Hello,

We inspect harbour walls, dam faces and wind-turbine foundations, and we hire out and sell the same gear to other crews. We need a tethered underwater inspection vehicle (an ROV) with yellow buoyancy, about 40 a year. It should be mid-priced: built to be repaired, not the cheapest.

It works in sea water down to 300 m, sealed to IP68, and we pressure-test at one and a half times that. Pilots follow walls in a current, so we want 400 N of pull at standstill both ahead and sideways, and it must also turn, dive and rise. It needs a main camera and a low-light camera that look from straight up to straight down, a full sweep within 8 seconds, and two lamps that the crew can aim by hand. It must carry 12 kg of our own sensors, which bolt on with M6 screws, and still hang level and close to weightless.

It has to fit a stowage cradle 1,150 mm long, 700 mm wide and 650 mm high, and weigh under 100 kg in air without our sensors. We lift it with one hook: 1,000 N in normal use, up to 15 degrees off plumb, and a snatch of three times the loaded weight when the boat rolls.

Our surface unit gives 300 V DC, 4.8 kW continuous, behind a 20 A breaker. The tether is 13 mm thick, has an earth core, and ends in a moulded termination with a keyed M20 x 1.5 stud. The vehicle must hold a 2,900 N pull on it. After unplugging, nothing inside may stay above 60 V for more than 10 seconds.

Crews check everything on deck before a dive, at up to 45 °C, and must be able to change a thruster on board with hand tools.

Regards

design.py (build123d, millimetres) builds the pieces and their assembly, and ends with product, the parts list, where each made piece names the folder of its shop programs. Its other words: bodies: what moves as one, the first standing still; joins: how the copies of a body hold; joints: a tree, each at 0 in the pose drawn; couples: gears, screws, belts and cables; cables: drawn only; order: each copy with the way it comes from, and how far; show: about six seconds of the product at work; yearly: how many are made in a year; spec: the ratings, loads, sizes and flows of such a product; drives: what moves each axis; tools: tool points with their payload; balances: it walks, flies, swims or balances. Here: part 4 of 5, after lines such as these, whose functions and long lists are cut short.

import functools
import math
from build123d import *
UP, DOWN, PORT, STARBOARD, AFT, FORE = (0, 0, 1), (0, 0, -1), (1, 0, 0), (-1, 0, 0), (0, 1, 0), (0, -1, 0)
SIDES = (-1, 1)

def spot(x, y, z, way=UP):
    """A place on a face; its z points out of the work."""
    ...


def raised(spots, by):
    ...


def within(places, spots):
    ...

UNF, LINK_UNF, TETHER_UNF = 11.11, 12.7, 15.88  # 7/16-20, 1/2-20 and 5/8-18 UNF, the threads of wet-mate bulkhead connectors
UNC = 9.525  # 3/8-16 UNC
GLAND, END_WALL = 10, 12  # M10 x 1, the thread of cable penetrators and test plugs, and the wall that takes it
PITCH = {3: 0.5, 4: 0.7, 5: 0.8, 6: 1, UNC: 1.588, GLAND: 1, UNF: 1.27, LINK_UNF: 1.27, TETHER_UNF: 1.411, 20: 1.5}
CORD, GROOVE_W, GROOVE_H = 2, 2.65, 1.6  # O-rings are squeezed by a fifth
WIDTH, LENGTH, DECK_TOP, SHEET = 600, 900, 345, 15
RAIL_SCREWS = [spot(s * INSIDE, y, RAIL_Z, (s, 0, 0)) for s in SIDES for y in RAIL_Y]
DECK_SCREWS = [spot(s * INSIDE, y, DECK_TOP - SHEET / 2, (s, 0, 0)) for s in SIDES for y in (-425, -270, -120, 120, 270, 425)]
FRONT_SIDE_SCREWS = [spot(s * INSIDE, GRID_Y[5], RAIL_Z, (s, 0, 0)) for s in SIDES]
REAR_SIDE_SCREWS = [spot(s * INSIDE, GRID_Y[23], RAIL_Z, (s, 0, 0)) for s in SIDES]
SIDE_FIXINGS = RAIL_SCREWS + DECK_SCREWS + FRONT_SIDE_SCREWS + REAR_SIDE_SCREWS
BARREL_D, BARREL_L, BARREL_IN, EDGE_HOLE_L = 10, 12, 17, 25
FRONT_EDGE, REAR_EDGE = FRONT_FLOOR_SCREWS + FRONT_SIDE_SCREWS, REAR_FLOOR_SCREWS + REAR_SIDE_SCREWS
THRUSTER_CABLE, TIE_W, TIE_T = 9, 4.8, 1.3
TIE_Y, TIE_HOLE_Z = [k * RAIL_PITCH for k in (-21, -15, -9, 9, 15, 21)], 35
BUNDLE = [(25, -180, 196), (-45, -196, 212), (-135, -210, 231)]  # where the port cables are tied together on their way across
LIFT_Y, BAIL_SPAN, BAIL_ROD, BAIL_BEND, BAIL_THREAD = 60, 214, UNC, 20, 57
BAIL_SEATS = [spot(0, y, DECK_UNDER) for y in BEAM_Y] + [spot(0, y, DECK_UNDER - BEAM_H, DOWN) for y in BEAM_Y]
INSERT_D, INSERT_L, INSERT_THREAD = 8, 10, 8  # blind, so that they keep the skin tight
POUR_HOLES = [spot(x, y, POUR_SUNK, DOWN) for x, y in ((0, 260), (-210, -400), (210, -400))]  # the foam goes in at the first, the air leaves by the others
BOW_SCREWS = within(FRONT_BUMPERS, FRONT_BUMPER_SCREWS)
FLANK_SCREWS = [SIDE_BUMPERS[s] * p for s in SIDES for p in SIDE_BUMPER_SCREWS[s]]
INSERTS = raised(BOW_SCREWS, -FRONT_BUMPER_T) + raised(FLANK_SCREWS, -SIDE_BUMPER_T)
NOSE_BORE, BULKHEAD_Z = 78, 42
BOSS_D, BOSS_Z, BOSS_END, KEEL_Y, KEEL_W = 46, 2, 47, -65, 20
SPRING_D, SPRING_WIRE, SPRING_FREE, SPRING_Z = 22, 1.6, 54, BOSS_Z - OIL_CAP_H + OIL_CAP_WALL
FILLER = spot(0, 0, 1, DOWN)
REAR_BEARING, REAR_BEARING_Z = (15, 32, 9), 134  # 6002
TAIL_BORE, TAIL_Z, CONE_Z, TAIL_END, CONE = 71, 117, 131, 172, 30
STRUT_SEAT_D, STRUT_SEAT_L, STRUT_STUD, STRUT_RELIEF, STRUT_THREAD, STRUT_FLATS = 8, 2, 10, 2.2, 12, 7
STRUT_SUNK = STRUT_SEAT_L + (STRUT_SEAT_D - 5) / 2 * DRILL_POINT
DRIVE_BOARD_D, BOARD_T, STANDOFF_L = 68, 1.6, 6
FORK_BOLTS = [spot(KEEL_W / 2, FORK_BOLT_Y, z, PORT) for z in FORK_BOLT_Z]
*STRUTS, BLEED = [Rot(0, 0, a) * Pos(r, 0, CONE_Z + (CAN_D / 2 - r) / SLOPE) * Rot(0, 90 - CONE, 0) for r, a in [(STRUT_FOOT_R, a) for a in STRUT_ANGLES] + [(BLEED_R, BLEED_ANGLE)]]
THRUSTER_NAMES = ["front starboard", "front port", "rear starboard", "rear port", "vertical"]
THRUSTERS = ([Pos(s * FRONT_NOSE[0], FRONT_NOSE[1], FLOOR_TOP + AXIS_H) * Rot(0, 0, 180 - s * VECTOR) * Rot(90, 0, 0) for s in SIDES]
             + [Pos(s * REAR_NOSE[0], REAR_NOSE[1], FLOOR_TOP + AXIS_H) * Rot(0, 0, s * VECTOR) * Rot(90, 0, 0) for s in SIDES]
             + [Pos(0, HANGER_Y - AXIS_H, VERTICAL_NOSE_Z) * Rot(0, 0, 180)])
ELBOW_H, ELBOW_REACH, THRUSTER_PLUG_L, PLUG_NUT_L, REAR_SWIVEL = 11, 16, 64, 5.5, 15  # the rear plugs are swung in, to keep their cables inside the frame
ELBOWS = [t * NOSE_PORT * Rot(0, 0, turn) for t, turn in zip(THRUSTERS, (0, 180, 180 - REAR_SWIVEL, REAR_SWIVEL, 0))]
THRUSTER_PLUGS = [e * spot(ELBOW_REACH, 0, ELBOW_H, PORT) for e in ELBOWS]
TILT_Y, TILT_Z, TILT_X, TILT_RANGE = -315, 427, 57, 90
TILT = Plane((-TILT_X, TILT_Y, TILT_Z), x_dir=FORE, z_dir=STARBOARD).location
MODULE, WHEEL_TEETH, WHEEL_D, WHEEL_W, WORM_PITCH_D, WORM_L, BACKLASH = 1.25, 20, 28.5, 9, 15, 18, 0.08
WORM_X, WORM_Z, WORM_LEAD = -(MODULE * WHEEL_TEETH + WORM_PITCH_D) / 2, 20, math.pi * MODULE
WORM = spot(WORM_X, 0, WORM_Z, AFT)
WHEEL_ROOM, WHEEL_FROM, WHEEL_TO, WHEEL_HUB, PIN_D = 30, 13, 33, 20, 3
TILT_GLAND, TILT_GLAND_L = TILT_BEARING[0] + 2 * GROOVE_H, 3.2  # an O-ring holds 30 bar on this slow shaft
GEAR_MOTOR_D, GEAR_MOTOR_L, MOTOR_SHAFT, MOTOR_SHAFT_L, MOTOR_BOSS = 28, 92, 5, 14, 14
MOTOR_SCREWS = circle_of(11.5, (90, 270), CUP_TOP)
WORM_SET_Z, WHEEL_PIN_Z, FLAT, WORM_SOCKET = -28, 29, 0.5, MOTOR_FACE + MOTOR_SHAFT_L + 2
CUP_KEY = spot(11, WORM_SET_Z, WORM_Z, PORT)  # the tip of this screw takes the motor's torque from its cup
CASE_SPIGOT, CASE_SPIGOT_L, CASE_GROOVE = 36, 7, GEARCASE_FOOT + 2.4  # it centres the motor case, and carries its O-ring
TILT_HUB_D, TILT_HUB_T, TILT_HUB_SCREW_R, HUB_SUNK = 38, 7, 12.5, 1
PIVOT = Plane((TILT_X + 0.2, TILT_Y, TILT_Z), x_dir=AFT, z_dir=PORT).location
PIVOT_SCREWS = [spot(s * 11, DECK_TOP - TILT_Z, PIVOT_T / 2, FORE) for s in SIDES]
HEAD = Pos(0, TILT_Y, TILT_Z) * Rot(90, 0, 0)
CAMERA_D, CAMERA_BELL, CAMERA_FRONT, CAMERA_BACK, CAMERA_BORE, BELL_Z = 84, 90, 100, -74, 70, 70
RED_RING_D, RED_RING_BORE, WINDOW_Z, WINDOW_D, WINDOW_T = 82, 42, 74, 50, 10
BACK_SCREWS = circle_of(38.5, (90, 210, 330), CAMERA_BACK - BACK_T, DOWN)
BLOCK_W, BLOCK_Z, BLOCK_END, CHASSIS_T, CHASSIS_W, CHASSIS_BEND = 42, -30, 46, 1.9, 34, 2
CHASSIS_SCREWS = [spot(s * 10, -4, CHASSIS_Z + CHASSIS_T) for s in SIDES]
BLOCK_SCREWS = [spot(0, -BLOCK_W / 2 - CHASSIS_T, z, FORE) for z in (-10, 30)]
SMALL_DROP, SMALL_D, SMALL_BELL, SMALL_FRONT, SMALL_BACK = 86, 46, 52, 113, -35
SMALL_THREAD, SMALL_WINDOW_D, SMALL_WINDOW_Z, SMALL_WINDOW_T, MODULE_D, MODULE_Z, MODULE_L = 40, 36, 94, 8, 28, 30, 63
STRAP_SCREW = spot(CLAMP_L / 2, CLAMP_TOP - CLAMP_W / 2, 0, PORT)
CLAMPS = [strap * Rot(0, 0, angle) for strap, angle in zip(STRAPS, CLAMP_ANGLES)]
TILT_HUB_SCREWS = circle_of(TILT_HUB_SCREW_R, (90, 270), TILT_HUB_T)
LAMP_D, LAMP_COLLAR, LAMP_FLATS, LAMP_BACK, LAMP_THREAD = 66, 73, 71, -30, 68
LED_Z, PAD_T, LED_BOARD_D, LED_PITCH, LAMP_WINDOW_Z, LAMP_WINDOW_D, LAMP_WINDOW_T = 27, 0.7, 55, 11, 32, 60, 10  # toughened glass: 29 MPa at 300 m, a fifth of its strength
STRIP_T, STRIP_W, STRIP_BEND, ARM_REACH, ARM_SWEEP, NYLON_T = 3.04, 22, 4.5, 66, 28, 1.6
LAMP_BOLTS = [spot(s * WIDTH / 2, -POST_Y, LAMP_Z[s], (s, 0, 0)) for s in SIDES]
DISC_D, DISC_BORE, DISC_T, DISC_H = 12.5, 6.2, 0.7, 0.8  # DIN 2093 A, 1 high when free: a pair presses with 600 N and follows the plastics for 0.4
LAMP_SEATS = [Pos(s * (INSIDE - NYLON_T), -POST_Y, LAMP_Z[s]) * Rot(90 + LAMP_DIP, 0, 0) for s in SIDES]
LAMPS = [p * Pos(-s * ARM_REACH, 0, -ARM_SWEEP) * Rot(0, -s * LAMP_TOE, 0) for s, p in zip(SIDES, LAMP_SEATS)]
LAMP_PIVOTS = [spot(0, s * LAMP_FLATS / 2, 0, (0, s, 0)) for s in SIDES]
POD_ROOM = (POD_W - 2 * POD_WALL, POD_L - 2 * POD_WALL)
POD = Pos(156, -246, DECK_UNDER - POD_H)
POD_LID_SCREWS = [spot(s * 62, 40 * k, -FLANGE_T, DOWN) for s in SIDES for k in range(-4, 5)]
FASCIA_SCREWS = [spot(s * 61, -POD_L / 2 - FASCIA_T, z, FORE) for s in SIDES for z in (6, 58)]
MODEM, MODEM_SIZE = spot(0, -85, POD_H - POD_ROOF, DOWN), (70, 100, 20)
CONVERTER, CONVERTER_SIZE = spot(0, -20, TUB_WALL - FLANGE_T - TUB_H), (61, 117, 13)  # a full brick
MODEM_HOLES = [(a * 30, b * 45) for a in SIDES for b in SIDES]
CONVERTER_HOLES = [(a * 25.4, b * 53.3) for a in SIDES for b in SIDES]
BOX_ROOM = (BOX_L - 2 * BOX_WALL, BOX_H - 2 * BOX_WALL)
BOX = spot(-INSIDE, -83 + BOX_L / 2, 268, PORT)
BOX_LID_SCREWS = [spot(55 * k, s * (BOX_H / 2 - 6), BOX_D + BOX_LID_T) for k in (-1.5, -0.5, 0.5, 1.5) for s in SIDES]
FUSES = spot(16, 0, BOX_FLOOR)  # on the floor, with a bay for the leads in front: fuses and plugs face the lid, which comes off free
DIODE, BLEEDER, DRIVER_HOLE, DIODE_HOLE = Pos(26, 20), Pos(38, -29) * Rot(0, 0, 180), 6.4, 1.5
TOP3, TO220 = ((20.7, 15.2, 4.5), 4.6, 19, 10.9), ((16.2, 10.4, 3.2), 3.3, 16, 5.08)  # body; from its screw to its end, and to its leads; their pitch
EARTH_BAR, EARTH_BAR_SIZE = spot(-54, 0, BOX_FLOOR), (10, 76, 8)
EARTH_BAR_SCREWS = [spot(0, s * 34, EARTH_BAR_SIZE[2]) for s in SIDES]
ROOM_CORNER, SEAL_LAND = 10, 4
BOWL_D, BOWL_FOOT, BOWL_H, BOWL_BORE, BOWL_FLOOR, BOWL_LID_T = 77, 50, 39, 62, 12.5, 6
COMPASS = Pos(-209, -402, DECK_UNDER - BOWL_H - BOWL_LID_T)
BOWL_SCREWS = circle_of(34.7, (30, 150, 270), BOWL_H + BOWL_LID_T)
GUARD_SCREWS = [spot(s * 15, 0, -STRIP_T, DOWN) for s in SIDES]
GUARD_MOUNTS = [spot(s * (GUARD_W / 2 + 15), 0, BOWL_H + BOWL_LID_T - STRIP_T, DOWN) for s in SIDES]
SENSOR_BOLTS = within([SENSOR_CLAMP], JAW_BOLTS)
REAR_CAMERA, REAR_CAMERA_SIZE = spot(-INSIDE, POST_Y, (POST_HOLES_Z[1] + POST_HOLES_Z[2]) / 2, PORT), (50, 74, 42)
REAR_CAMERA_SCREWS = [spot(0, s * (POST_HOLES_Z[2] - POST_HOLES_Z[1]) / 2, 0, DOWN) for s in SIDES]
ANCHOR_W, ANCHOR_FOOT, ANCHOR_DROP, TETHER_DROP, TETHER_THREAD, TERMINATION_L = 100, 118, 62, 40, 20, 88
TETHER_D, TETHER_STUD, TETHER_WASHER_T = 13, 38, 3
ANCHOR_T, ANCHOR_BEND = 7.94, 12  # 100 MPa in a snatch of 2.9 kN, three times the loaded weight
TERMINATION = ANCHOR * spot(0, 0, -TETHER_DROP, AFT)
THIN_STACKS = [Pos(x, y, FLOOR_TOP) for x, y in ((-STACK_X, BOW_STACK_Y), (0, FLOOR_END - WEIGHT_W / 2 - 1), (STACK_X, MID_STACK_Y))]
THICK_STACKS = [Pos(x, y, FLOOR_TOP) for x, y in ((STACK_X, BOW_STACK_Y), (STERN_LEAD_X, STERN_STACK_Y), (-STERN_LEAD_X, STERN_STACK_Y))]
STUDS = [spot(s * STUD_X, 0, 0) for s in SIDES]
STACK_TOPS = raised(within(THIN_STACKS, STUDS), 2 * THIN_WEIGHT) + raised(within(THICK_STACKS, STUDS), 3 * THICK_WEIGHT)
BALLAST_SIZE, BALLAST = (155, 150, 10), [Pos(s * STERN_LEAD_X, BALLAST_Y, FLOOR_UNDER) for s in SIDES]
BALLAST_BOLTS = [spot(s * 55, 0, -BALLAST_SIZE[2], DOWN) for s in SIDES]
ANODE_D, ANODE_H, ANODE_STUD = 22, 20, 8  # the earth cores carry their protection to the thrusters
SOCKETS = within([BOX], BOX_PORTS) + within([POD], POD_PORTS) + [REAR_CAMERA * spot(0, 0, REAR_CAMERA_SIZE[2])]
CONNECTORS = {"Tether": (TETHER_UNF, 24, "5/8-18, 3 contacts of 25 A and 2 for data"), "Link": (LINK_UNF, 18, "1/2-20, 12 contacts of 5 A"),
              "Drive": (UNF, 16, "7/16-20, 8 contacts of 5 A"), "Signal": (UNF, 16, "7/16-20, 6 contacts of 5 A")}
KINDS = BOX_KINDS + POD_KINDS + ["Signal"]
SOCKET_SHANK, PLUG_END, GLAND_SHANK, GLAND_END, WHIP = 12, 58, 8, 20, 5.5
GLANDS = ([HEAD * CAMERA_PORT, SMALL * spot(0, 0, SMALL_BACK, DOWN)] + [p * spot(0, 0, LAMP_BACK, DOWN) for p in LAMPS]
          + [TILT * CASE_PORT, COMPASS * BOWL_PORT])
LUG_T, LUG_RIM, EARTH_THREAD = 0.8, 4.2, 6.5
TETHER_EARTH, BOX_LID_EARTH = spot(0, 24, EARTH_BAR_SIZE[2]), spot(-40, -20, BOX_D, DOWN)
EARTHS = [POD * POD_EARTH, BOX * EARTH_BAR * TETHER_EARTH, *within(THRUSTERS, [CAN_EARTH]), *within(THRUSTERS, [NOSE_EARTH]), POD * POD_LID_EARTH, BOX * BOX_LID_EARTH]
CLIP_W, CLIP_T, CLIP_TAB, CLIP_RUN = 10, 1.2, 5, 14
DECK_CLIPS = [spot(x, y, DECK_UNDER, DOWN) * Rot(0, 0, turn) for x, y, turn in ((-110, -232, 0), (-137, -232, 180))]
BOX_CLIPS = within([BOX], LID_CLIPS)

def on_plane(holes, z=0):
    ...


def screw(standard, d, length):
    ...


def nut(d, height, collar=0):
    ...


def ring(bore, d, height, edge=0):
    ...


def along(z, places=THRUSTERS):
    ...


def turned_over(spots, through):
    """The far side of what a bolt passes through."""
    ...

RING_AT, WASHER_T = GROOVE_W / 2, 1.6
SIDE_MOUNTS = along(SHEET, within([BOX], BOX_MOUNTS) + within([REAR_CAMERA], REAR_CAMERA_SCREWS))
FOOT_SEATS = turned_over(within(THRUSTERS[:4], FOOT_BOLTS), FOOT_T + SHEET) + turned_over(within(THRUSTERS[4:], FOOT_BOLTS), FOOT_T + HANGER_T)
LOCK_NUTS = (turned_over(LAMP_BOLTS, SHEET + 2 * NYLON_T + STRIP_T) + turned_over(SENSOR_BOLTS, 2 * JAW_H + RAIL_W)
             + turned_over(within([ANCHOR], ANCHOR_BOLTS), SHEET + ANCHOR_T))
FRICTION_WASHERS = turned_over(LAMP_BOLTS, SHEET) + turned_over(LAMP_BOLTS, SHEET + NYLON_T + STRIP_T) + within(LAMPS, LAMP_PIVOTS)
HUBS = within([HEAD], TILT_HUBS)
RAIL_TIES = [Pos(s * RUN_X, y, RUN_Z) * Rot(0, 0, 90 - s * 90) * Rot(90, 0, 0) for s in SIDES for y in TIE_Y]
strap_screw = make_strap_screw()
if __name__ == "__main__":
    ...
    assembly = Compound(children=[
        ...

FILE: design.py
        TILT * WORM * spot(MOTOR_SHAFT / 2 - FLAT + 3, 0, WORM_SET_Z, PORT) * screw("ISO4026", 3, 3),  # Worm set screw-1
        TILT * CUP_KEY * ring(5.2, 10, 1),  # Cup screw seal-1
        TILT * CUP_KEY * Pos(0, 0, 1) * screw("ISO4762", 5, 20),  # Cup screw-1
        *[place * screw("ISO10642", 4, 14) for place in along(-HUB_SUNK, within(HUBS, TILT_HUB_SCREWS))],  # Hub screw
        *[place * screw("ISO7380", 5, 30) for place in along(SHEET, within([PIVOT], PIVOT_SCREWS))],  # Pivot screw
        *[place * strap_screw for place in within(CLAMPS, [STRAP_SCREW])],  # Strap screw
        *[place * screw("ISO4762", 3, 12) for place in within([HEAD], BACK_SCREWS)],  # Back screw
        *[place * screw("ISO7380", 3, 8) for place in within([HEAD], CHASSIS_SCREWS + BLOCK_SCREWS)],  # Chassis screw
        *[place * screw("ISO4017", 6, 16) for place in along(NYLON_T + STRIP_T, within(LAMPS, LAMP_PIVOTS))],  # Lamp pivot
        *[place * screw("ISO7380", 6, 35) for place in along(WASHER_T + 2 * DISC_H, LAMP_BOLTS)],  # Lamp bolt
        *[place * screw("ISO7380", 4, 16) for place in within([POD], POD_LID_SCREWS + FASCIA_SCREWS)],  # Pod screw
        *[place * screw("ISO4762", 3, 25) for place in within([POD * MODEM], on_plane(MODEM_HOLES, MODEM_SIZE[2]))],  # Modem screw
        *[place * screw("ISO4762", 3, 18) for place in within([POD * CONVERTER], on_plane(CONVERTER_HOLES, CONVERTER_SIZE[2]))],  # Converter screw
        *[place * screw("ISO4762", 4, 20) for place in within([BOX], BOX_LID_SCREWS)],  # Box screw
        BOX * FUSES * DIODE * Pos(0, 0, TOP3[0][2]) * screw("ISO7380", 3, 10),  # Diode screw-1
        BOX * FUSES * BLEEDER * Pos(0, 0, TO220[0][2]) * screw("ISO7380", 3, 8),  # Bleeder screw-1
        *[place * ring(4.3, 8, LUG_T) for place in within([BOX * EARTH_BAR], EARTH_BAR_SCREWS)],  # Earth bar washer
        *[place * screw("ISO4762", 4, 14) for place in along(LUG_T, within([BOX * EARTH_BAR], EARTH_BAR_SCREWS))],  # Earth bar screw
        *[place * screw("ISO7380", 6, 25) for place in along(WASHER_T, SIDE_MOUNTS)],  # Side mount
        *[place * ring(6.4, 12, WASHER_T) for place in SIDE_MOUNTS + LAMP_BOLTS],  # Mount washer
        *[place * screw("ISO10642", 3, 12) for place in within([COMPASS], BOWL_SCREWS)],  # Bowl screw
        *[place * screw("ISO4762", 4, 8) for place in within([COMPASS], GUARD_SCREWS)],  # Guard screw
        *[place * screw("ISO7380", 4, 16) for place in within([COMPASS], GUARD_MOUNTS)],  # Guard mount
        *[place * screw("ISO7380", 4, 12) for place in along(2 * CLIP_T, DECK_CLIPS + BOX_CLIPS)],  # Clip screw
        *[place * screw("ISO4762", 6, 70) for place in SENSOR_BOLTS],  # Sensor bolt
        *[place * screw("ISO4017", 6, 55) for place in turned_over(within(THIN_STACKS, STUDS), SHEET + WASHER_T)],  # Short stud
        *[place * screw("ISO4017", 6, 80) for place in turned_over(within(THICK_STACKS, STUDS), SHEET + WASHER_T)],  # Long stud
        *[place * ring(6.4, 12, WASHER_T) for place in turned_over(within(THIN_STACKS + THICK_STACKS, STUDS), SHEET)],  # Floor washer
        *[place * screw("ISO10642", 6, 25) for place in within(BALLAST, BALLAST_BOLTS)],  # Ballast bolt
        *[place * ring(5.3, 10, 1) for place in FOOT_SEATS],  # Foot washer
        *[place * nut(5, 4.7, 1.5) for place in along(1, FOOT_SEATS)],  # Foot nut
        *[place * nut(5, 4.7, 1.5) for place in turned_over(within(THRUSTERS, FORK_BOLTS), KEEL_W)],  # Fork nut
        *[place * nut(6, 5.2, 1.8) for place in LOCK_NUTS],  # Lock nut
        *[place * nut(6, 5.2, 1.8) for place in along(WASHER_T, STACK_TOPS)],  # Stud nut
        *[place * ring(10.5, 20, 2) for place in BAIL_SEATS],  # Bail washer
        *[place * nut(BAIL_ROD, 8.3) for place in along(2, BAIL_SEATS[:2])],  # Bail nut
        *[place * nut(BAIL_ROD, 8.3, 3) for place in along(2, BAIL_SEATS[2:])],  # Bail lock nut
        turned_over([TERMINATION], ANCHOR_T)[0] * ring(21, 37, TETHER_WASHER_T),  # Tether washer-1
        turned_over([TERMINATION], ANCHOR_T + TETHER_WASHER_T)[0] * nut(TETHER_THREAD, 18, 6),  # Tether nut-1
        *[place * ring(6.4, 12, NYLON_T) for place in FRICTION_WASHERS],  # Friction washer
        *[place * ring(6.4, 12, NYLON_T) for place in within(THRUSTERS, [FILLER])],  # Filler washer
    ])


# ---- Pieces
def thread(at, d, depth, male=False):
    return {"male": male, "d": d, "pitch": PITCH[d], "from": tuple(at.position), "to": tuple((at * Pos(0, 0, -depth)).position)}


def unit(name, material, finish, grams, threads=None):
    return {"bought": name, "material": material, "finish": finish, "grams": grams, **({"threads": threads} if threads else {})}


def ring_name(bore):
    return f"ORING {bore - 2 * GROOVE_H:g}x{CORD}"


def lid_ring_name(length, width):
    """The stock size that hugs the inner wall of its groove, where the sea presses it."""
    bore = 2 * (length + width - 4 * ROOM_CORNER) / math.pi + 2 * (ROOM_CORNER + SEAL_LAND) - GROOVE_W
    return f"O-ring {5 * round(bore / 5)} x {CORD}, NBR"


PP, ALLOY, A4, DUPLEX, ACETAL = "PP", "aluminium 6061-T6", "stainless steel 316", "stainless steel 2205", "acetal (POM)"
BLACK, YELLOW, RED, ANODISED, BRIGHT, STEEL = "#232426 plastic", "#fbe01e plastic", "#c01c2c plastic", "#26272a anodised aluminium", "aluminium", "stainless steel"
MOTOR = "frameless brushless motor 70 x 45, bore 25, 3.1 N m, 300 V 900 W, Hall sensors"

FACE_SEAL = "mechanical face seal 12 x 26, carbon on a ceramic seat in its rubber cup"
GEAR_MOTOR = "planetary gear motor 28 mm, 24 V, 100 rpm, 0.8 N m, 1.6 N m peak"
DEPTH = "depth transducer 40 bar, proof pressure 60 bar, 24 V, 4-20 mA"
BAND_CLAMP = "worm-drive band clamp, black PA66 band 10 x 1.5, 110 to 140 across, with stainless screw"
THRUSTER_PLUG = "wet-mate moulded plug with knurled coupling ring 7/16-20, keyed, 600 V, 8 contacts of 5 A"
MADE = {
    "Side frame": (PP, BLACK),
    "Deck": (PP, BLACK),
    "Front floor": (PP, BLACK),
    "Rear floor": (PP, BLACK),
    "Cross rail": (ALLOY, BRIGHT),
    "Lift beam": (ALLOY, BRIGHT),
    "Hanger": (ALLOY, ANODISED),
    "Bail": (DUPLEX, STEEL),
    "Bail stay": (ALLOY, ANODISED),
    "Bail bar": (DUPLEX, STEEL),
    "Tether anchor": (A4, STEEL),
    "Float skin": ("HDPE", YELLOW),
    "Pour plug": ("HDPE", YELLOW),
    "Float post": (ALLOY, BRIGHT),
    "Float cap": (ACETAL, BLACK),
    "Front bumper": (PP, BLACK),
    "Port bumper": (PP, BLACK),
    "Starboard bumper": (PP, BLACK),
    "Nose": ("aluminium A356", "#9c9c9a paint"),
    "Motor can": (ALLOY, "#9aa2aa anodised aluminium"),
    "Tail cone": (ALLOY, ANODISED),
    "Barrier sleeve": ("phenolic laminate", "brown plastic"),
    "Propeller shaft": (A4, STEEL),
    "Drive collar": (A4, STEEL),
    "Right propeller": ("PA6-GF30", RED),
    "Duct": (ACETAL, "#1c78d2 plastic"),
    "Strut": (A4, STEEL),
    "Oil cap": (ACETAL, BLACK),
    "Oil piston": (ACETAL, BLACK),
    "Pedestal": (ALLOY, BRIGHT),
    "Drive board": ("FR4", "green"),
    "Gearcase": (ALLOY, BRIGHT),
    "Gear cover": (ALLOY, BRIGHT),
    "Motor case": (ALLOY, BRIGHT),
    "Motor cup": (ALLOY, BRIGHT),
    "Worm": ("case-hardening steel 16MnCr5", "steel"),
    "Tilt shaft": (A4, STEEL),
    "Tilt hub": (ALLOY, BRIGHT),
    "Pivot block": (ACETAL, BLACK),
    "Carrier": (ACETAL, BLACK),
    "Camera housing": (ALLOY, ANODISED),
    "Red ring": (ACETAL, "#ee6a78 plastic"),
    "Camera window": ("acrylic", "clear"),
    "Camera back": (ALLOY, ANODISED),
    "Camera chassis": ("aluminium 5052-H32", BRIGHT),
    "Small housing": (ALLOY, ANODISED),
    "Small window": ("acrylic", "clear"),
    "Window ring": (ALLOY, BRIGHT),
    "Lamp housing": (ALLOY, ANODISED),
    "Lamp bezel": (ALLOY, "#2c6488 anodised aluminium"),
    "LED board": ("FR4", "white"),
    "Reflector": ("PTFE", "white plastic"),
    "Lamp bracket": (A4, STEEL),
    "Pod": (ALLOY, ANODISED),
    "Pod lid": (ALLOY, ANODISED),
    "Pod fascia": (ACETAL, BLACK),
    "Control board": ("FR4", "green"),
    "Junction box": (ALLOY, ANODISED),
    "Box lid": (ALLOY, ANODISED),
    "Fuse board": ("FR4", "green"),
    "Compass bowl": (ALLOY, "#9c9c9a anodised aluminium"),
    "Compass lid": (ALLOY, "#9c9c9a anodised aluminium"),
    "Compass guard": (A4, STEEL),
    "Sensor clamp": (ACETAL, BLACK),
}
UNITS = {
    "Float core": unit("two-part rigid polyurethane casting resin, expanded to 288 kg/m3, for 300 m", "polyurethane resin", "#e6dcb4 plastic", 14600),
    "Insert": unit("closed-end knurled heat-set insert M5, 8 x 10", A4, STEEL, 2.8, [thread(Pos(), 5, INSERT_THREAD)]),
    "Stator": unit(MOTOR, "silicon steel, wound with copper", "steel", 540),
    "Windings": unit(MOTOR, "copper, potted", "copper", 70),
    "Rotor": unit(MOTOR, "steel ring with neodymium magnets", "nickel", 480),
    "Seal seat": unit(FACE_SEAL, "ceramic", "white", 11),
    "Seal head": unit(FACE_SEAL, "carbon and stainless steel", STEEL, 16),
    "Diaphragm": unit("beaded rolling diaphragm 34 x 29, stroke 20, fabric and NBR", "rubber NBR", "black rubber", 2),
    "Oil spring": unit(f"compression spring {SPRING_WIRE} x {SPRING_D} x {SPRING_FREE}, 1.2 N/mm", A4, STEEL, 8),
    "Bleed screw": unit("self-sealing countersunk screw M4 x 8 with O-ring", A4, STEEL, 1, [thread(Pos(0, 0, -2.5), 4, 5.5, True)]),
    "Power module": unit("three-phase power module IKCM15H60GA, 600 V 15 A, with gate drivers, current trip and thermistor", "epoxy and copper", BLACK, 6),
    "Power pad": unit("self-adhesive insulating oil-proof thermal gap pad 36 x 21 x 1, 3 W/mK", "silicone", "grey rubber", 2),
    "Lamp window": unit("toughened borosilicate sight glass 60 x 10", "glass", "clear", 63),
    "Gear motor": unit(GEAR_MOTOR, "steel and zinc", "steel", 230, [thread(spot(p.position.X, p.position.Y, 0), 3, 6) for p in MOTOR_SCREWS]),
    "Gear motor shaft": unit(GEAR_MOTOR, "steel C45", "steel", 4),
    "Worm wheel": unit(f"stock throated worm wheel CuSn12, module {MODULE}, {WHEEL_TEETH} teeth, one start right hand, bore 10 H7 with pin hole", "phosphor bronze", "bronze", 50),
    "Angle sensor": unit("magnetic angle sensor module 16 x 8, 3.3 V, analogue output, programmable zero", "potted board", BLACK, 3),  # zeroed with the head on its stop
    "Sensor magnet": unit("diametric magnet 4 x 6", "neodymium", "nickel", 0.55),
    "Seal washer": unit("thrust washer 10.2 x 18 x 0.5", "PTFE", "white plastic", 0.2),  # keeps the shaft's O-ring in its gland, and runs clear of the shaft
    "Bush": unit("flanged plain bush 10 x 12 x 10, flange 18, plastic", "filled pa6 with solid lubricant", "dark grey plastic", 0.71),
    "Camera block": unit("colour zoom camera block 12 V 4 W", "plastic and glass", "#707480 plastic", 220, [thread(p, 3, 7) for p in raised(BLOCK_SCREWS, -CHASSIS_T)]),
    "Camera strap": unit(BAND_CLAMP, "pa66", "#3c3e42 plastic", 7) | {"flexible": True},
    "Strap housing": unit(BAND_CLAMP, "pa66", "#5a5d62 plastic", 5),
    "Strap screw": unit(BAND_CLAMP, A4, STEEL, 10),
    "Camera module": unit("low-light bullet camera 12 V 1.5 W", "aluminium and glass", "dark grey plastic", 70),
    "Rear camera": unit("potted rear-view camera 12 V 2 W, 450 m", "acetal", BLACK, 220, [thread(p, 6, 12) for p in REAR_CAMERA_SCREWS] + [thread(spot(0, 0, REAR_CAMERA_SIZE[2]), UNF, SOCKET_SHANK + 1)]),
    "Depth sensor": unit(DEPTH, A4, STEEL, 480),
    "Sensor head": unit(DEPTH, "acetal", BLACK, 60),
    "Compass": unit("compass and rate gyro module 5 V 0.3 W", "potted board", BLACK, 12),
    "Converter": unit("isolated DC-DC converter, full brick, 300 V to 24 V 250 W", "aluminium, potted", BRIGHT, 240),
    "Modem": unit("tether telemetry and video switch module 24 V 6 W", "aluminium case", BRIGHT, 180),
    "Leak probe": unit("self-adhesive leak probe 7 x 10 x 2.5, two electrodes, with 300 mm lead and JST SH plug", "potted board", BLACK, 0.3),
    "Elbow": unit("wet-mate swivel elbow connector 7/16-20 with O-ring and 160 mm leads, keyed, 600 V, 8 contacts of 5 A", A4, STEEL, 55,
                  [thread(Pos(), UNF, SOCKET_SHANK, True), thread(spot(ELBOW_REACH, 0, ELBOW_H, PORT), UNF, PLUG_NUT_L + 1.5, True)]),
    "Thruster plug": unit(THRUSTER_PLUG, "moulded polyurethane", BLACK, 28),
    "Coupling ring": unit(THRUSTER_PLUG, A4, STEEL, 9, [thread(Pos(0, 0, PLUG_NUT_L), UNF, PLUG_NUT_L)]),
    "Rail tie": unit("weatherproof black tie wrap 4.8 x 200", "pa66", BLACK, 0.7) | {"flexible": True},
    "Bundle tie": unit("weatherproof black tie wrap 4.8 x 120", "pa66", BLACK, 0.6) | {"flexible": True},
    "Small cable clip": unit(f"weatherproof black P-clip for {WHIP} mm cable, {CLIP_W} wide, for M4", "pa66", BLACK, 0.5),
    "Large cable clip": unit(f"weatherproof black P-clip for {THRUSTER_CABLE} mm cable, {CLIP_W} wide, for M4", "pa66", BLACK, 0.7),
    "Gland": unit("potted cable penetrator M10 x 1 with O-ring", A4, STEEL, 20, [thread(Pos(), GLAND, GLAND_SHANK, True)]),
    "Small gland": unit("potted cable penetrator M6 with O-ring", A4, STEEL, 6, [thread(Pos(), 6, 7, True)]),
    "Worm shim": unit("shim 8 x 10.5 x 0.5", A4, STEEL, 0.14),
    "Thermal pad": unit("insulating soft thermal gap pad 55 x 22 x 1, 3 W/mK", "silicone", "grey rubber", 4),
    "Earth lug": unit("earth ring lug M4 with lock teeth", "brass", "tin", 0.3),
    "Earth bar": unit("brass earth bar 10 x 8 x 76, seven screw terminals and one for a lug M4", "brass", "brass", 48, [thread(TETHER_EARTH, 4, EARTH_BAR_SIZE[2])]),
    "Earth bar washer": unit("serrated lock washer DIN 6798 A M4", A4, STEEL, 0.2),
    "Inlet diode": unit("rectifier diode STTH3006PI, 600 V 30 A, insulated TOP3", "epoxy and copper", BLACK, 4.5),
    "Bleeder": unit("thick-film power resistor 4k7, 50 W, 500 V, insulated TO-220", "epoxy and ceramic", BLACK, 2),
    "Test plug": unit("vacuum test plug M10 x 1 with O-ring", A4, STEEL, 12, [thread(Pos(), GLAND, GLAND_SHANK, True)]),
    "Termination": unit("moulded tether termination with keyed stud M20 x 1.5, 8 kN", A4, BLACK, 275, [thread(Pos(0, 0, -ANCHOR_T), TETHER_THREAD, TETHER_STUD - ANCHOR_T, True)]),
    "Thin weight": unit("coated lead trim weight 76 x 48 x 10", "lead", "#303234 paint", 400),
    "Thick weight": unit("coated lead trim weight 76 x 48 x 17", "lead", "#303234 paint", 680),
    "Ballast": unit("coated lead slab 155 x 150 x 10", "lead", "#303234 paint", 2540),
    "Anode": unit("zinc anode 22 x 20 with M6 stud", "zinc", "zinc", 55, [thread(Pos(), 6, ANODE_STUD, True)]),
    "Pod seal": unit(lid_ring_name(*POD_ROOM), "rubber NBR", "black rubber", 3),
    "Box seal": unit(lid_ring_name(*BOX_ROOM), "rubber NBR", "black rubber", 1.8),
    "Standoff": unit("male-female hexagon standoff M3 x 6 + 6, 5.5 across flats, brass", "brass", "brass", 1.41, [thread(Pos(0, 0, -0.75), 3, 5.25, True), thread(Pos(0, 0, STANDOFF_L), 3, 4.5)]),
    "Propeller washer": unit("heavy washer DIN 7349 M5", A4, STEEL, 2.4),
    "Stud washer": unit("large washer ISO 7094 M6", A4, STEEL, 4),
    "Barrel nut": unit("cross dowel barrel nut M6, 10 x 12, slotted, stainless", A4, STEEL, 5.2, [thread(spot(BARREL_D / 2, 0, 0, PORT), 6, BARREL_D)]),
    "Frame pin": unit("slotted spring pin ISO 8752 6 x 30, stainless", A4, STEEL, 4.1),
    "Hub pin": unit("slotted spring pin ISO 8752 3 x 36, stainless", A4, STEEL, 1.2),
    "Drive pin": unit("slotted spring pin ISO 8752 4 x 20, stainless", A4, STEEL, 1.2),
    "Wheel pin": unit("slotted spring pin ISO 8752 3 x 18, stainless", A4, STEEL, 0.6),
    "Disc spring": unit("disc spring DIN 2093 A, 12.5 x 6.2 x 0.7, 660 N", A4, STEEL, 0.51),
    "Cup screw seal": unit("bonded seal M5, 5.2 x 10 x 1, nitrile, 400 bar", A4, STEEL, 0.4),
    "Bail nut": unit("hexagon nut 3/8-16 UNC", A4, STEEL, 7, [thread(Pos(0, 0, 8.3), UNC, 8.3)]),
    "Bail lock nut": unit("nylon-insert lock nut 3/8-16 UNC", A4, STEEL, 8, [thread(Pos(0, 0, 11.3), UNC, 11.3)]),
}
for kind, (d, barrel, size) in CONNECTORS.items():
    bulk, mate = (barrel / 16) ** 2, f"wet-mate moulded plug with locking sleeve, keyed, 600 V, for {size}"
    UNITS |= {f"{kind} socket": unit(f"wet-mate bulkhead connector with O-ring, keyed, 600 V, {size}", A4, STEEL, round(55 * bulk), [thread(Pos(), d, SOCKET_SHANK, True)]),
              f"{kind} plug": unit(mate, "moulded polyurethane", BLACK, round(25 * bulk)), f"{kind} sleeve": unit(mate, "acetal", "#e8b820 plastic", round(5 * barrel / 16))}
STANDARD = {
    "Front bearing outer": "BEARING 6001", "Front bearing inner": "BEARING 6001", "Rear bearing outer": "BEARING 6002", "Rear bearing inner": "BEARING 6002",
    "Tilt bearing outer": "BEARING 6800", "Tilt bearing inner": "BEARING 6800", "Worm bearing outer": "BEARING 685", "Worm bearing inner": "BEARING 685",
    "Thrust bearing outer": "BEARING 6900", "Thrust bearing inner": "BEARING 6900", "Stop pin": "ISO2338 5x12", "Horizon pin": "ISO2338 4x28",
    "Nose seal": ring_name(NOSE_BORE), "Tail seal": ring_name(TAIL_BORE), "Cover seal": ring_name(WHEEL_ROOM), "Case seal": ring_name(CASE_SPIGOT), "Shaft seal": ring_name(TILT_GLAND),
    "Window seal": ring_name(WINDOW_D), "Back seal": ring_name(CAMERA_BORE), "Small seal": ring_name(SMALL_WINDOW_D), "Lamp seal": f"ORING {LAMP_WINDOW_D}x{CORD}",
    "Bowl seal": ring_name(BOWL_BORE), "Pivot pin": "ISO2338 10x24",
    "Frame screw": "ISO7380 M6x40", "Floor screw": "ISO7380 M6x35", "Deck screw": "ISO10642 M6x30", "Float screw": "ISO10642 M6x20",
    "Bow screw": "ISO10642 M5x12", "Flank screw": "ISO10642 M5x14", "Hanger screw": "ISO4762 M6x20", "Foot bolt": "ISO4762 M5x30",
    "Hanger bolt": "ISO4762 M5x20", "Fork bolt": "ISO4762 M5x30", "Lug screw": "ISO4762 M4x16", "Oil cap screw": "ISO4762 M4x16",
    "Tail screw": "ISO4762 M3x10", "Duct screw": "ISO10642 M4x16", "Filler screw": "ISO4017 M6x8", "Propeller screw": "ISO7380 M5x12",
    "Board screw": "ISO7380 M3x5", "Cover screw": "ISO4762 M3x10", "Case screw": "ISO4762 M3x30", "Case mount": "ISO10642 M5x25",
    "Bonding screw": "ISO7380 M4x6", "Motor screw": "ISO10642 M3x20", "Worm set screw": "ISO4026 M3x3", "Cup screw": "ISO4762 M5x20",
    "Hub screw": "ISO10642 M4x14", "Pivot screw": "ISO7380 M5x30",
    "Back screw": "ISO4762 M3x12", "Chassis screw": "ISO7380 M3x8", "Lamp pivot": "ISO4017 M6x16",
    "Lamp bolt": "ISO7380 M6x35", "Pod screw": "ISO7380 M4x16", "Modem screw": "ISO4762 M3x25", "Converter screw": "ISO4762 M3x18",
    "Box screw": "ISO4762 M4x20", "Side mount": "ISO7380 M6x25", "Bowl screw": "ISO10642 M3x12", "Guard screw": "ISO4762 M4x8",
    "Guard mount": "ISO7380 M4x16", "Clip screw": "ISO7380 M4x12", "Sensor bolt": "ISO4762 M6x70", "Short stud": "ISO4017 M6x55", "Long stud": "ISO4017 M6x80",
    "Ballast bolt": "ISO10642 M6x25", "Stay screw": "ISO4762 M6x40", "Diode screw": "ISO7380 M3x10", "Bleeder screw": "ISO7380 M3x8",
    "Earth bar screw": "ISO4762 M4x14", "Tether washer": "ISO7089 M20", "Foot washer": "ISO7089 M5",
    "Frame washer": "ISO7089 M6", "Mount washer": "ISO7089 M6", "Floor washer": "ISO7089 M6", "Earth screw": "ISO7380 M4x6", "Foot nut": "ISO7040 M5",
    "Fork nut": "ISO7040 M5", "Lock nut": "ISO7040 M6", "Stud nut": "ISO7040 M6", "Bail washer": "ISO7089 M10",
    "Tether nut": "ISO10511 M20x1.5", "Friction washer": "NYLON M6", "Filler washer": "NYLON M6",
}
FINE_THREADS = [("Red ring", "Camera housing", RED_RING_D, WINDOW_Z + WINDOW_T + 3, CAMERA_FRONT - 3),
                ("Window ring", "Small housing", SMALL_THREAD, SMALL_WINDOW_Z + SMALL_WINDOW_T + 3, SMALL_FRONT - 1),
                ("Lamp housing", "Lamp bezel", LAMP_THREAD, LAMP_WINDOW_Z + LAMP_WINDOW_T - 12, LAMP_WINDOW_Z + LAMP_WINDOW_T - 3)]
PIECES = {name: {"folder": name.lower().replace(" ", "_"), "material": material, "finish": finish} for name, (material, finish) in MADE.items()}
for male, female, d, start, end in FINE_THREADS:
    for name in (male, female):
        PIECES[name]["threads"] = [{"male": name == male, "d": d, "pitch": 1, "from": [0, 0, start], "to": [0, 0, end]}]
PIECES["Strut"]["threads"] = [thread(Pos(0, 0, -STRUT_SUNK - STRUT_RELIEF), 5, STRUT_STUD - STRUT_RELIEF, True)]
PIECES["Tail cone"]["threads"] = [thread(seat, 5, STRUT_STUD + 1.5) for seat in raised(STRUTS, -STRUT_SUNK)]
# Fasteners are A4; where they are wet, they go into aluminium with an insulating compound. Earth screws go in bare
PIECES |= UNITS | {name: {"bought": size, **({"material": A4, "finish": STEEL} if size.startswith("ISO") else {})} for name, size in STANDARD.items()}


# ---- Order of assembly
def copies(name, *numbers):
    return [f"{name}-{n}" for n in numbers]


def batch(name, count, k=0):
    """The k-th set of so many copies."""
    return copies(name, *range(k * count + 1, (k + 1) * count + 1))


def point(place, x=0, y=0, z=0):
    return [round(v, 3) for v in (place * Pos(x, y, z)).position]


def heading(place, x=0, y=0, z=1):
    return [round(v, 5) for v in (place * Pos(x, y, z)).position - place.position]


def put(names, way=None, travel=60, **more):
    return {"put": [names] if isinstance(names, str) else names, **({"from": list(way), "travel": travel} if way else {}), **more}


def each(names, spots, travel=40):
    """One step a copy, each along its own axis."""
    return [put(name, heading(s), travel) for name, s in zip(names, spots)]


def group(name, steps, way=None, travel=60, **more):
    return [{"group": name, "steps": steps}, put("@" + name, way, travel, **more)]


def bearing(name, n):
    return [f"{name} bearing outer-{n}", f"{name} bearing inner-{n}"]


SHEETS = ["Front floor-1", "Rear floor-1", "Deck-1"]
PROPELLERS = batch("Right propeller", len(THRUSTERS))


def earth_steps(n, travel):
    return [put(f"{name}-{n}", heading(EARTHS[n - 1]), travel) for name in ("Earth lug", "Earth screw")]


def thruster_steps(k):
    t, n = THRUSTERS[k], k + 1
    aft, fore = heading(t), heading(t, z=-1)
    nose = [put(f"Nose-{n}"), put(f"Elbow-{n}", heading(ELBOWS[k]), 25), put(f"Diaphragm-{n}", fore, 30), put(f"Oil piston-{n}", fore, 30), put(f"Oil spring-{n}", fore, 30),
            put(f"Oil cap-{n}", fore, 30), put(batch("Oil cap screw", 2, k), fore, 30), *earth_steps(n + 7, 40)]
    return [{"group": f"nose {n}", "steps": nose}, put(f"Motor can-{n}"), put([f"Stator-{n}", f"Windings-{n}"], aft, 80), put(f"Barrier sleeve-{n}", aft, 80),
            *group(f"rotor {n}", [put(f"Propeller shaft-{n}"), put(f"Rotor-{n}", fore, 80), put(bearing("Front", n), fore, 20), put(bearing("Rear", n), aft, 100)], aft, 100),
            *group(f"tail {n}", [put(f"Tail cone-{n}"), put(f"Tail seal-{n}", fore, 15), put(f"Seal seat-{n}", aft, 30)], aft, 120),
            put(batch("Tail screw", 3, k), aft, 30), put(f"Seal head-{n}", aft, 80), put(f"Drive collar-{n}", aft), put(f"Drive pin-{n}", heading(t, 1, 0, 0), 25),
            put(f"Nose seal-{n}", fore, 20), put(batch("Standoff", 3, k), fore, 20), put(f"Power pad-{n}", fore, 20),
            *group(f"inverter {n}", [put(f"Drive board-{n}"), put(f"Power module-{n}", aft, 10)], fore, 20), put(batch("Board screw", 3, k), fore, 20),
            # The nose, with its elbow in, lies beside the can while the elbow's long leads are earthed and plugged in; they coil into the dome as it shuts
            *earth_steps(n + 2, 20), put(f"@nose {n}", fore, 50), put(batch("Lug screw", 3, k), aft, 25),
            # Tail up, it is pumped empty at the bleed hole and filled at the nose with 150 ml of insulating oil, until the piston stands as drawn
            put(f"Bleed screw-{n}", heading(t * BLEED), 15), put(f"Filler washer-{n}", fore, 20), put(f"Filler screw-{n}", fore, 25),
            *each(batch("Strut", 3, k), within([t], STRUTS), 20), put(PROPELLERS[k], aft), put(f"Propeller washer-{n}", aft, 20), put(f"Propeller screw-{n}", aft, 25),
            put(f"Duct-{n}", aft, 90), *each(batch("Duct screw", 3, k), within([t], STRUTS), 25)]


def pedestal_steps(k):
    above, below = heading(THRUSTERS[k], 0, 1, 0), heading(THRUSTERS[k], 0, -1, 0)
    return [put(f"Pedestal-{k + 1}", above, 30), put(batch("Foot bolt", 4, k) if k < 4 else batch("Hanger bolt", 4), above, 40),
            put(batch("Foot washer", 4, k), below, 15), put(batch("Foot nut", 4, k), below, 15)]


def mounting_steps(k):
    t = THRUSTERS[k]
    return [*group(f"{THRUSTER_NAMES[k]} thruster", thruster_steps(k), UP, 320),
            put(batch("Fork bolt", 2, k), heading(t, 1, 0, 0), 35), put(batch("Fork nut", 2, k), heading(t, -1, 0, 0), 15)]


def trim_steps(k):
    return [put(batch("Floor washer", 2, k) + batch("Floor washer", 2, k + len(THIN_STACKS)), DOWN, 10), put(batch("Short stud", 2, k) + batch("Long stud", 2, k), DOWN, 85),
            *[put(weight, UP, 70) for weight in batch("Thin weight", 2, k) + batch("Thick weight", 3, k)],
            *[put(batch(name, 2, k) + batch(name, 2, k + len(THIN_STACKS)), UP, 25) for name in ("Stud washer", "Stud nut")]]


def connector(piece, k):
    """The copy of a socket, plug or sleeve at the k-th port."""
    return f"{KINDS[k]} {piece}-{KINDS[:k + 1].count(KINDS[k])}"


def socket_steps(ports):
    return [put(connector("socket", k), heading(SOCKETS[k]), 20) for k in ports]


def plug_steps(ports):
    return [put([connector("plug", k), connector("sleeve", k)], heading(SOCKETS[k]), 25) for k in ports]


def sheet_steps(k):
    """A floor or the deck, with its barrel nuts and pins."""
    edges = [FRONT_EDGE, REAR_EDGE, DECK_SCREWS]
    first = sum(map(len, edges[:k])) + 1
    return [put(SHEETS[k]), put(copies("Barrel nut", *range(first, first + len(edges[k]))), UP, 20),
            put(batch("Frame pin", 2, 2 * k), STARBOARD, 25), put(batch("Frame pin", 2, 2 * k + 1), PORT, 25)]


def frame_steps(side, screws):
    """Those of the screws that pass through the side frame on that side."""
    numbers = [n for n, place in enumerate(SIDE_FIXINGS, 1) if place in screws and side * place.position.X > 0]
    return [put(copies("Frame washer", *numbers), (side, 0, 0), 10), put(copies("Frame screw", *numbers), (side, 0, 0), 45)]


def lamp_steps(k):
    lamp, n, inboard = LAMPS[k], k + 1, (-SIDES[k], 0, 0)
    fore, pivots = heading(lamp), within([LAMPS[k]], LAMP_PIVOTS)
    steps = [put(f"Lamp housing-{n}"), put(f"Gland-{n + 2}", heading(lamp, z=-1), 20), put(f"Thermal pad-{n}", fore, 25), put(f"LED board-{n}", fore, 25),
             put(f"Reflector-{n}", fore, 25), put(f"Lamp seal-{n}", fore, 15), put(f"Lamp window-{n}", fore, 25), put(f"Lamp bezel-{n}", fore, 40),
             *each(batch("Friction washer", 2, k + 2), pivots, 10), put(f"Lamp bracket-{n}", (SIDES[k], 0, 0)), *each(batch("Lamp pivot", 2, k), pivots, 25)]
    return [put(f"Mount washer-{n + 6}", (SIDES[k], 0, 0), 10), *[put(disc, (SIDES[k], 0, 0), 10) for disc in batch("Disc spring", 2, k)],
            put(f"Lamp bolt-{n}", (SIDES[k], 0, 0), 40), put(f"Friction washer-{n}", inboard, 25),
            *group(f"lamp {n}", steps, path=[[-25 * SIDES[k], 0, 0], [0, -150, 0]]),
            put(f"Friction washer-{n + 2}", inboard, 17), put(f"Lock nut-{n}", inboard, 15)]


POD_STEPS = [put("Pod-1"), *socket_steps(range(8, 16)), put("Test plug-1", PORT, 20), put("Anode-1", PORT, 20), put(copies("Standoff", 16, 17, 18, 19), DOWN, 70),
             put("Control board-1", DOWN), put(copies("Board screw", 16, 17, 18, 19), DOWN), put("Modem-1", DOWN), put(batch("Modem screw", 4), DOWN, 70), put("Pod seal-1", DOWN, 10),
             *earth_steps(1, 70), *group("pod lid", [put("Pod lid-1"), put("Converter-1", UP), put(batch("Converter screw", 4), UP), put("Leak probe-1", UP), *earth_steps(13, 40)], DOWN),
             put(batch("Pod screw", 18), DOWN), put("Pod fascia-1", FORE, 20), put(copies("Pod screw", 19, 20, 21, 22), FORE, 25)]
BOX_STEPS = [put("Junction box-1"), *socket_steps(range(8)), put("Test plug-2", DOWN, 20), put("Anode-2", AFT, 20),
             put("Earth bar-1", PORT, 80), put(batch("Earth bar washer", 2), PORT, 80), put(batch("Earth bar screw", 2), PORT, 80), *earth_steps(2, 80),
             put(copies("Standoff", 20, 21, 22, 23), PORT, 80), *group("fuses", [put("Fuse board-1"), put(["Inlet diode-1", "Bleeder-1"], STARBOARD, 10)], PORT, 80),
             put(copies("Board screw", 20, 21, 22, 23), PORT, 80), put(["Diode screw-1", "Bleeder screw-1"], PORT, 80),  # both parts lie on thermal paste
             put("Box seal-1", PORT, 10), *group("box lid", [put("Box lid-1"), *earth_steps(14, 20)], PORT), put(batch("Box screw", len(BOX_LID_SCREWS)), PORT, 30)]
COMPASS_STEPS = [put("Compass bowl-1"), put("Gland-6", AFT, 20), put("Compass-1", UP, 40), *group("compass lid", [put("Compass lid-1"), put("Bowl seal-1", DOWN, 15)], UP, 20),
                 put(batch("Bowl screw", 3), UP, 20), put("Compass guard-1", DOWN), put(batch("Guard screw", 2), DOWN, 20)]
WORM_STEPS = [put("Motor cup-1"), put(["Gear motor-1", "Gear motor shaft-1"], DOWN, 90), put(batch("Motor screw", 2), UP, 30),
              *group("worm", [put("Worm-1"), put(bearing("Thrust", 1), DOWN, 25)], UP, 25), put("Worm set screw-1", FORE, 20)]
TILT_STEPS = [put("Gearcase-1"), put(bearing("Tilt", 1), STARBOARD, 40), put("Worm shim-1", DOWN, 120), put(bearing("Worm", 1), DOWN, 120),
              *group("wheel", [put("Tilt shaft-1"), put("Sensor magnet-1", STARBOARD, 15), put("Worm wheel-1", STARBOARD, 30), put("Wheel pin-1", FORE, 25)], STARBOARD),
              # The worm is screwed into the wheel's throat, and the room round both is packed with 10 ml of synthetic worm-gear grease
              *group("worm drive", WORM_STEPS, DOWN, 130, lead=WORM_LEAD, at=point(TILT * WORM)), put("Cup screw seal-1", FORE, 20), put("Cup screw-1", FORE, 40),
              put("Shaft seal-1", PORT, 25), put("Seal washer-1", PORT, 25),
              *group("gear cover", [put("Gear cover-1"), put("Small gland-1", DOWN, 15), put("Angle sensor-1", PORT, 25),
                                    put(bearing("Tilt", 2), PORT, 15), put("Cover seal-1", PORT, 15)], STARBOARD, 25),
              put(batch("Cover screw", 3), STARBOARD, 30),
              *group("motor case", [put("Motor case-1"), put("Gland-5", AFT, 20), put("Case seal-1", UP, 10), put(batch("Bonding screw", 2), FORE, 15),
                                    put("Anode-3", STARBOARD, 20)], DOWN), put(batch("Case screw", 4), DOWN, 70)]
CAMERA_STEPS = [put("Camera housing-1"), *group("camera pane", [put("Camera window-1"), put("Window seal-1", FORE, 15)], FORE, 35), put("Red ring-1", FORE, 25),
                *group("camera works", [put("Camera back-1"), put("Gland-1", AFT, 20), put("Back seal-1", FORE, 15), put("Camera chassis-1", FORE, 20), put(batch("Chassis screw", 2), FORE, 20),
                                        put("Camera block-1", UP), put(batch("Chassis screw", 2, 1), DOWN, 20)], AFT, 160), put(batch("Back screw", 3), AFT, 20)]
SMALL_STEPS = [put("Small housing-1"), put("Gland-2", AFT, 20), put("Camera module-1", FORE, 90),
               *group("small pane", [put("Small window-1"), put("Small seal-1", FORE, 15)], FORE, 30), put("Window ring-1", FORE, 20)]
HEAD_STEPS = [put("Carrier-1"), *each(batch("Tilt hub", 2), HUBS, 15), put(batch("Hub screw", 2), STARBOARD, 20), put(batch("Hub screw", 2, 1), PORT, 20), put("Pivot pin-1", PORT, 20),
              put("Stop pin-1", STARBOARD, 20), *group("main camera", CAMERA_STEPS, FORE, 170), put("Horizon pin-1", DOWN, 40),
              *group("small camera", SMALL_STEPS, DOWN, 30), put(batch("Camera strap", 2), in_place="wound"), put(batch("Strap housing", 2), UP, 20),
              *each(batch("Strap screw", 2), within(CLAMPS, [STRAP_SCREW]))]
DECK_STEPS = [*sheet_steps(2), put(batch("Lift beam", 2), DOWN, 30), put(copies("Anode", 4, 5), DOWN, 20),
              put(batch("Deck screw", 4), UP, 40), put(batch("Float post", 4), UP, 20), put(batch("Deck screw", 4, 1), DOWN, 40),
              *group("hanger", [put("Hanger-1"), *pedestal_steps(4)], DOWN, 40), put(batch("Hanger screw", 2), FORE, 30), *mounting_steps(4),
              *group("bail", [put("Bail-1"), put("Bail bar-1", DOWN, 220), put(batch("Bail stay", 2), DOWN, 190),
                              put(batch("Bail nut", 2), DOWN, 75), put(batch("Bail washer", 2), DOWN, 75)], UP, 70),
              put(batch("Stay screw", 4), DOWN, 45), put(batch("Bail washer", 2, 1), DOWN, 20), put(batch("Bail lock nut", 2), DOWN, 20),
              put("Tether anchor-1", DOWN, 20), put(batch("Deck screw", 6, 2), UP, 40), put(copies("Lock nut", *range(5, 11)), DOWN, 20),
              put("Termination-1", AFT, 45), put("Tether washer-1", FORE, 40), put("Tether nut-1", FORE, 40),
              *group("tilt drive", TILT_STEPS, path=[[0, 0, -2], [25, 0, 0], [0, 0, -140]]), put(batch("Case mount", 2), UP, 30),
              *group("camera head", HEAD_STEPS, path=[[14, 0, 0], [0, 0, 150]]), put("Hub pin-1", FORE),
              *group("pivot", [put("Pivot block-1"), put("Bush-1", STARBOARD, 20)], PORT, 20), put(batch("Pivot screw", 2), DOWN, 40),
              *group("pod", POD_STEPS, DOWN, 80), put(batch("Deck screw", 4, 2), UP, 40), *plug_steps(range(8, 16)),
              *group("compass", COMPASS_STEPS, DOWN, 30), put(batch("Guard mount", 2), DOWN, 25)]
# The frame is built on its starboard side: each group drops onto its pins and is screwed fast before the next comes
ORDER = [put("Side frame-1"), *group("junction box", BOX_STEPS, PORT, 20), put("Rear camera-1", PORT, 20),
         put(batch("Mount washer", 6), STARBOARD, 10), put(batch("Side mount", 6), STARBOARD, 30), *socket_steps([16]),
         *group("bow", [*sheet_steps(0), put("Cross rail-1", FORE, 20), put(batch("Floor screw", 6), FORE, 40),
                        *trim_steps(0), *pedestal_steps(0), *pedestal_steps(1), *mounting_steps(0), *mounting_steps(1)], PORT, 150),
         *frame_steps(-1, RAIL_SCREWS[:1] + FRONT_SIDE_SCREWS),
         *group("stern", [*sheet_steps(1), put("Cross rail-4", AFT, 20), put(batch("Floor screw", 6, 1), AFT, 40), put("Cross rail-3", FORE, 20), put(copies("Floor screw", 13, 14), FORE, 40),
                          *trim_steps(1), *trim_steps(2), *pedestal_steps(2), *pedestal_steps(3), *mounting_steps(2), *mounting_steps(3)], PORT, 100),
         *frame_steps(-1, RAIL_SCREWS[2:4] + REAR_SIDE_SCREWS),
         *group("depth sensor", [put("Cross rail-2"), put("Sensor clamp-1", FORE, 20), put(["Depth sensor-1", "Sensor head-1"], UP, 30),
                                 put(batch("Sensor bolt", 2), FORE, 75), put(batch("Lock nut", 2, 1), AFT, 20)], PORT, 50), *frame_steps(-1, RAIL_SCREWS[1:2]),
         *group("deck", DECK_STEPS, path=[[15, 0, 0], [0, 0, 200]]), *frame_steps(-1, DECK_SCREWS), put("Side frame-2", PORT, 50), *frame_steps(1, SIDE_FIXINGS),
         put(batch("Ballast", 2), DOWN, 20), put(batch("Ballast bolt", 4), DOWN, 30), *lamp_steps(0), *lamp_steps(1),
         *[put([f"Thruster plug-{n}", f"Coupling ring-{n}"], heading(place), 18) for n, place in enumerate(THRUSTER_PLUGS[:4], 1)],
         put(["Thruster plug-5", "Coupling ring-5"], path=[[-20, 0, 0], [0, 0, -100], [-300, 0, 0]]), *plug_steps([*range(8), 16]),
         put(batch("Rail tie", len(RAIL_TIES)) + batch("Bundle tie", len(BUNDLE)), in_place="tied"),
         put(batch("Small cable clip", 2), DOWN, 15), put(batch("Clip screw", 2), DOWN, 20), put(batch("Large cable clip", 2), PORT, 15), put(batch("Clip screw", 2, 1), PORT, 20),
         # The skin lies bottom up, clamped in a water-cooled cradle, and is foamed in five lifts of 3 kg, each left to cool; then it is welded shut.
         # Each float is proved for an hour at 45 bar, and may gain no weight
         *group("float", [put("Float skin-1"), *each(batch("Insert", len(INSERTS)), INSERTS, 15),
                          put(batch("Front bumper", 2), FORE, 20), put("Starboard bumper-1", STARBOARD, 20), put("Port bumper-1", PORT, 20),
                          *each(batch("Bow screw", 4), BOW_SCREWS, 20), *each(batch("Flank screw", 12), FLANK_SCREWS, 20), put("Float core-1", in_place="poured"),
                          put(batch("Pour plug", len(POUR_HOLES)), DOWN, 15)], UP, 250),
         put(batch("Float cap", 4), UP, 20), put(batch("Float screw", 4), UP, 30)]

# ---- Bodies, joins and joints
LAMP_NAMES = ["starboard lamp", "port lamp"]
BODIES = {"frame": ["Deck-1"],
          "camera head": [name + "-1" for name in ("Carrier", "Camera housing", "Red ring", "Camera window", "Window seal", "Camera back", "Back seal", "Camera chassis",
                                                   "Camera block", "Small housing", "Small window", "Small seal", "Window ring", "Camera module", "Pivot pin", "Tilt shaft", "Worm wheel",
                                                   "Wheel pin", "Hub pin", "Stop pin", "Horizon pin", "Sensor magnet")]
          + [c for name, count in (("Tilt hub", 2), ("Hub screw", 4), ("Camera strap", 2), ("Strap housing", 2), ("Strap screw", 2), ("Back screw", 3), ("Chassis screw", 4),
                                   ("Gland", 2), ("Tilt bearing inner", 2)) for c in batch(name, count)],
          "worm": ["Worm-1", "Worm set screw-1", "Gear motor shaft-1", "Thrust bearing inner-1", "Worm bearing inner-1"]}
# "glue" on bearings is a retaining compound that lets go when warmed. All screws in tapped metal, set screws and lamp pivots too,
# are set with thread locker, which is listed only for the propellers
JOINS = [["Bail bar-1", "Bail-1", "weld"],  # TIG all round with 2209 filler, pickled and passivated; each bail is then proved at 2.9 kN
         ["Wheel pin-1", "Worm wheel-1", "press"], ["Wheel pin-1", "Tilt shaft-1", "press"], ["Hub pin-1", "Tilt hub-1", "press"], ["Hub pin-1", "Tilt shaft-1", "press"],
         ["Stop pin-1", "Tilt hub-1", "press"], ["Pivot pin-1", "Tilt hub-2", "press"],
         *[[pin, sheet, "press"] for k, sheet in enumerate(SHEETS) for pin in batch("Frame pin", 4, k)],
         *[[tie, f"Side frame-{k + 1}", "linked"] for k in range(2) for tie in batch("Rail tie", len(TIE_Y), k)],
         ["Tilt bearing outer-1", "Gearcase-1", "press"], ["Tilt bearing outer-2", "Gear cover-1", "press"], ["Worm bearing outer-1", "Gearcase-1", "press"],
         ["Thrust bearing inner-1", "Worm-1", "press"], ["Tilt bearing inner-1", "Tilt shaft-1", "glue"], ["Tilt bearing inner-2", "Tilt shaft-1", "glue"],
         ["Bush-1", "Pivot block-1", "press"], ["Angle sensor-1", "Gear cover-1", "glue"], ["Sensor magnet-1", "Tilt shaft-1", "glue"], ["Leak probe-1", "Pod lid-1", "glue"],
         *[[held, strap, "clamp"] for strap in batch("Camera strap", 2) for held in ("Camera housing-1", "Carrier-1", "Small housing-1")], ["Depth sensor-1", "Sensor clamp-1", "clamp"],
         ["Compass-1", "Compass bowl-1", "glue"], ["Camera module-1", "Small housing-1", "glue"],  # silicone; the camera is set level on a test chart
         *[[insert, "Float skin-1", "press"] for insert in batch("Insert", len(INSERTS))],  # knurled and melted in
         *[[bung, "Float skin-1", "weld"] for bung in batch("Pour plug", len(POUR_HOLES))],
         *[[connector("plug", k), connector("socket", k), "press"] for k in range(len(SOCKETS))]]  # pushed on by hand, then held by the screwed sleeve
JOINTS = [{"name": "camera tilt", "type": "hinge", "on": "frame", "moves": "camera head", "at": point(TILT), "axis": PORT, "range": [-TILT_RANGE, TILT_RANGE]},
          {"name": "worm", "type": "hinge", "on": "frame", "moves": "worm", "at": point(TILT * WORM), "axis": UP}]
# The greased worm passes 40% of the motor's work. The bridge holds the motor to 0.85 A and 0.9 N m, and so the wheel to 7 N m
DRIVES = [{"joint": "camera tilt", "by": ["Gear motor-1", "Gear motor shaft-1"], "rated": 3.6, "peak": 7, "speed": 30}]
for k, (name, place) in enumerate(zip(THRUSTER_NAMES, THRUSTERS)):
    n = k + 1
    BODIES[name + " rotor"] = [PROPELLERS[k]] + [f"{piece}-{n}" for piece in ("Propeller shaft", "Rotor", "Front bearing inner", "Rear bearing inner", "Seal head", "Drive collar", "Drive pin", "Propeller washer", "Propeller screw")]
    JOINS += [[f"{a}-{n}", f"{b}-{n}", how] for a, b, how in (
        ("Stator", "Motor can", "glue"), ("Rotor", "Propeller shaft", "glue"), ("Barrier sleeve", "Motor can", "glue"),
        ("Front bearing outer", "Motor can", "glue"), ("Rear bearing outer", "Tail cone", "glue"), ("Front bearing inner", "Propeller shaft", "press"),
        ("Rear bearing inner", "Propeller shaft", "press"), ("Seal seat", "Tail cone", "press"), ("Seal head", "Propeller shaft", "press"), ("Drive pin", "Propeller shaft", "press"),
        ("Drive pin", "Drive collar", "press"), ("Propeller screw", "Propeller shaft", "glue"),  # thread locker; the collar carries the torque
        ("Power module", "Drive board", "solder"), ("Power pad", "Motor can", "glue"))]
    JOINTS.append({"name": name + " propeller", "type": "hinge", "on": "frame", "moves": name + " rotor", "at": point(place, z=REAR_BEARING_Z), "axis": heading(place)})
    DRIVES.append({"joint": name + " propeller", "by": [f"Stator-{n}", f"Rotor-{n}"], "rated": 3.1, "peak": 8, "speed": 15000})

# The lamps are aimed by hand. Their ranges end where pieces meet; their cables allow about 30 degrees each way
for k, name in enumerate(LAMP_NAMES):
    n = k + 1
    BODIES[name + " bracket"] = [f"Lamp bracket-{n}"]
    BODIES[name] = ([f"{piece}-{n}" for piece in ("Lamp housing", "Lamp bezel", "Lamp window", "Lamp seal", "Thermal pad", "LED board", "Reflector")]
                    + [f"Gland-{n + 2}"] + batch("Lamp pivot", 2, k) + batch("Friction washer", 2, k + 2))
    JOINTS += [{"name": name + " tilt", "type": "hinge", "on": "frame", "moves": name + " bracket", "at": point(LAMP_SEATS[k]), "axis": PORT,
                **({} if k else {"range": [-288, 58]}), "holds_by": [f"Friction washer-{n}", f"Lamp bracket-{n}"]},
               {"name": name + " pan", "type": "hinge", "on": name + " bracket", "moves": name, "at": point(LAMPS[k]), "axis": heading(LAMPS[k], 0, -SIDES[k], 0),
                "range": [-24, 232], "holds_by": [f"Friction washer-{2 * n + 4}", f"Lamp bracket-{n}"]}]


# ---- Cables
def cable(d, finish, start, way, end, riding=0, body="camera head"):
    """A cable that leaves the spot start, passes the points of its way and enters the spot end; its first points may ride on a moving body."""
    points = [start.position, *map(Vector, way), end.position]
    turns = [((b - a).normalized() + (c - b).normalized()).normalized() for a, b, c in zip(points, points[1:], points[2:])]
    ways = [heading(start), *turns, heading(end, z=-1)]
    return {"d": d, "finish": finish, "through": [[body if k < riding else "frame", [round(v, 2) for v in p], [round(v, 3) for v in w]] for k, (p, w) in enumerate(zip(points, ways))]}


def wire(place, start, way, end, d=1.5, finish="grey plastic"):
    """A lead inside a housing, in that housing's coordinates."""
    return cable(d, finish, place * start, [point(place, *p) for p in way], place * end)


def pair(place, start, way, end, d=2):
    """A supply lead and its return, side by side."""
    return [wire(place, Pos(s * d * 0.7, 0, 0) * start, [(x + s * d * 0.7, y, z) for x, y, z in way], Pos(s * d * 0.7, 0, 0) * end, d, finish) for s, finish in zip(SIDES, POLES)]


def whip(finish, start, gland, way, end, riding=0, body="camera head"):
    """A cable that is potted into a penetrator on its way from a device to its plug."""
    return cable(WHIP, finish, start, [point(GLANDS[gland], z=z) for z in (-GLAND_SHANK - 1, 1 - GLAND_SHANK, GLAND_END - 1, GLAND_END + 1)] + way, end, riding, body)
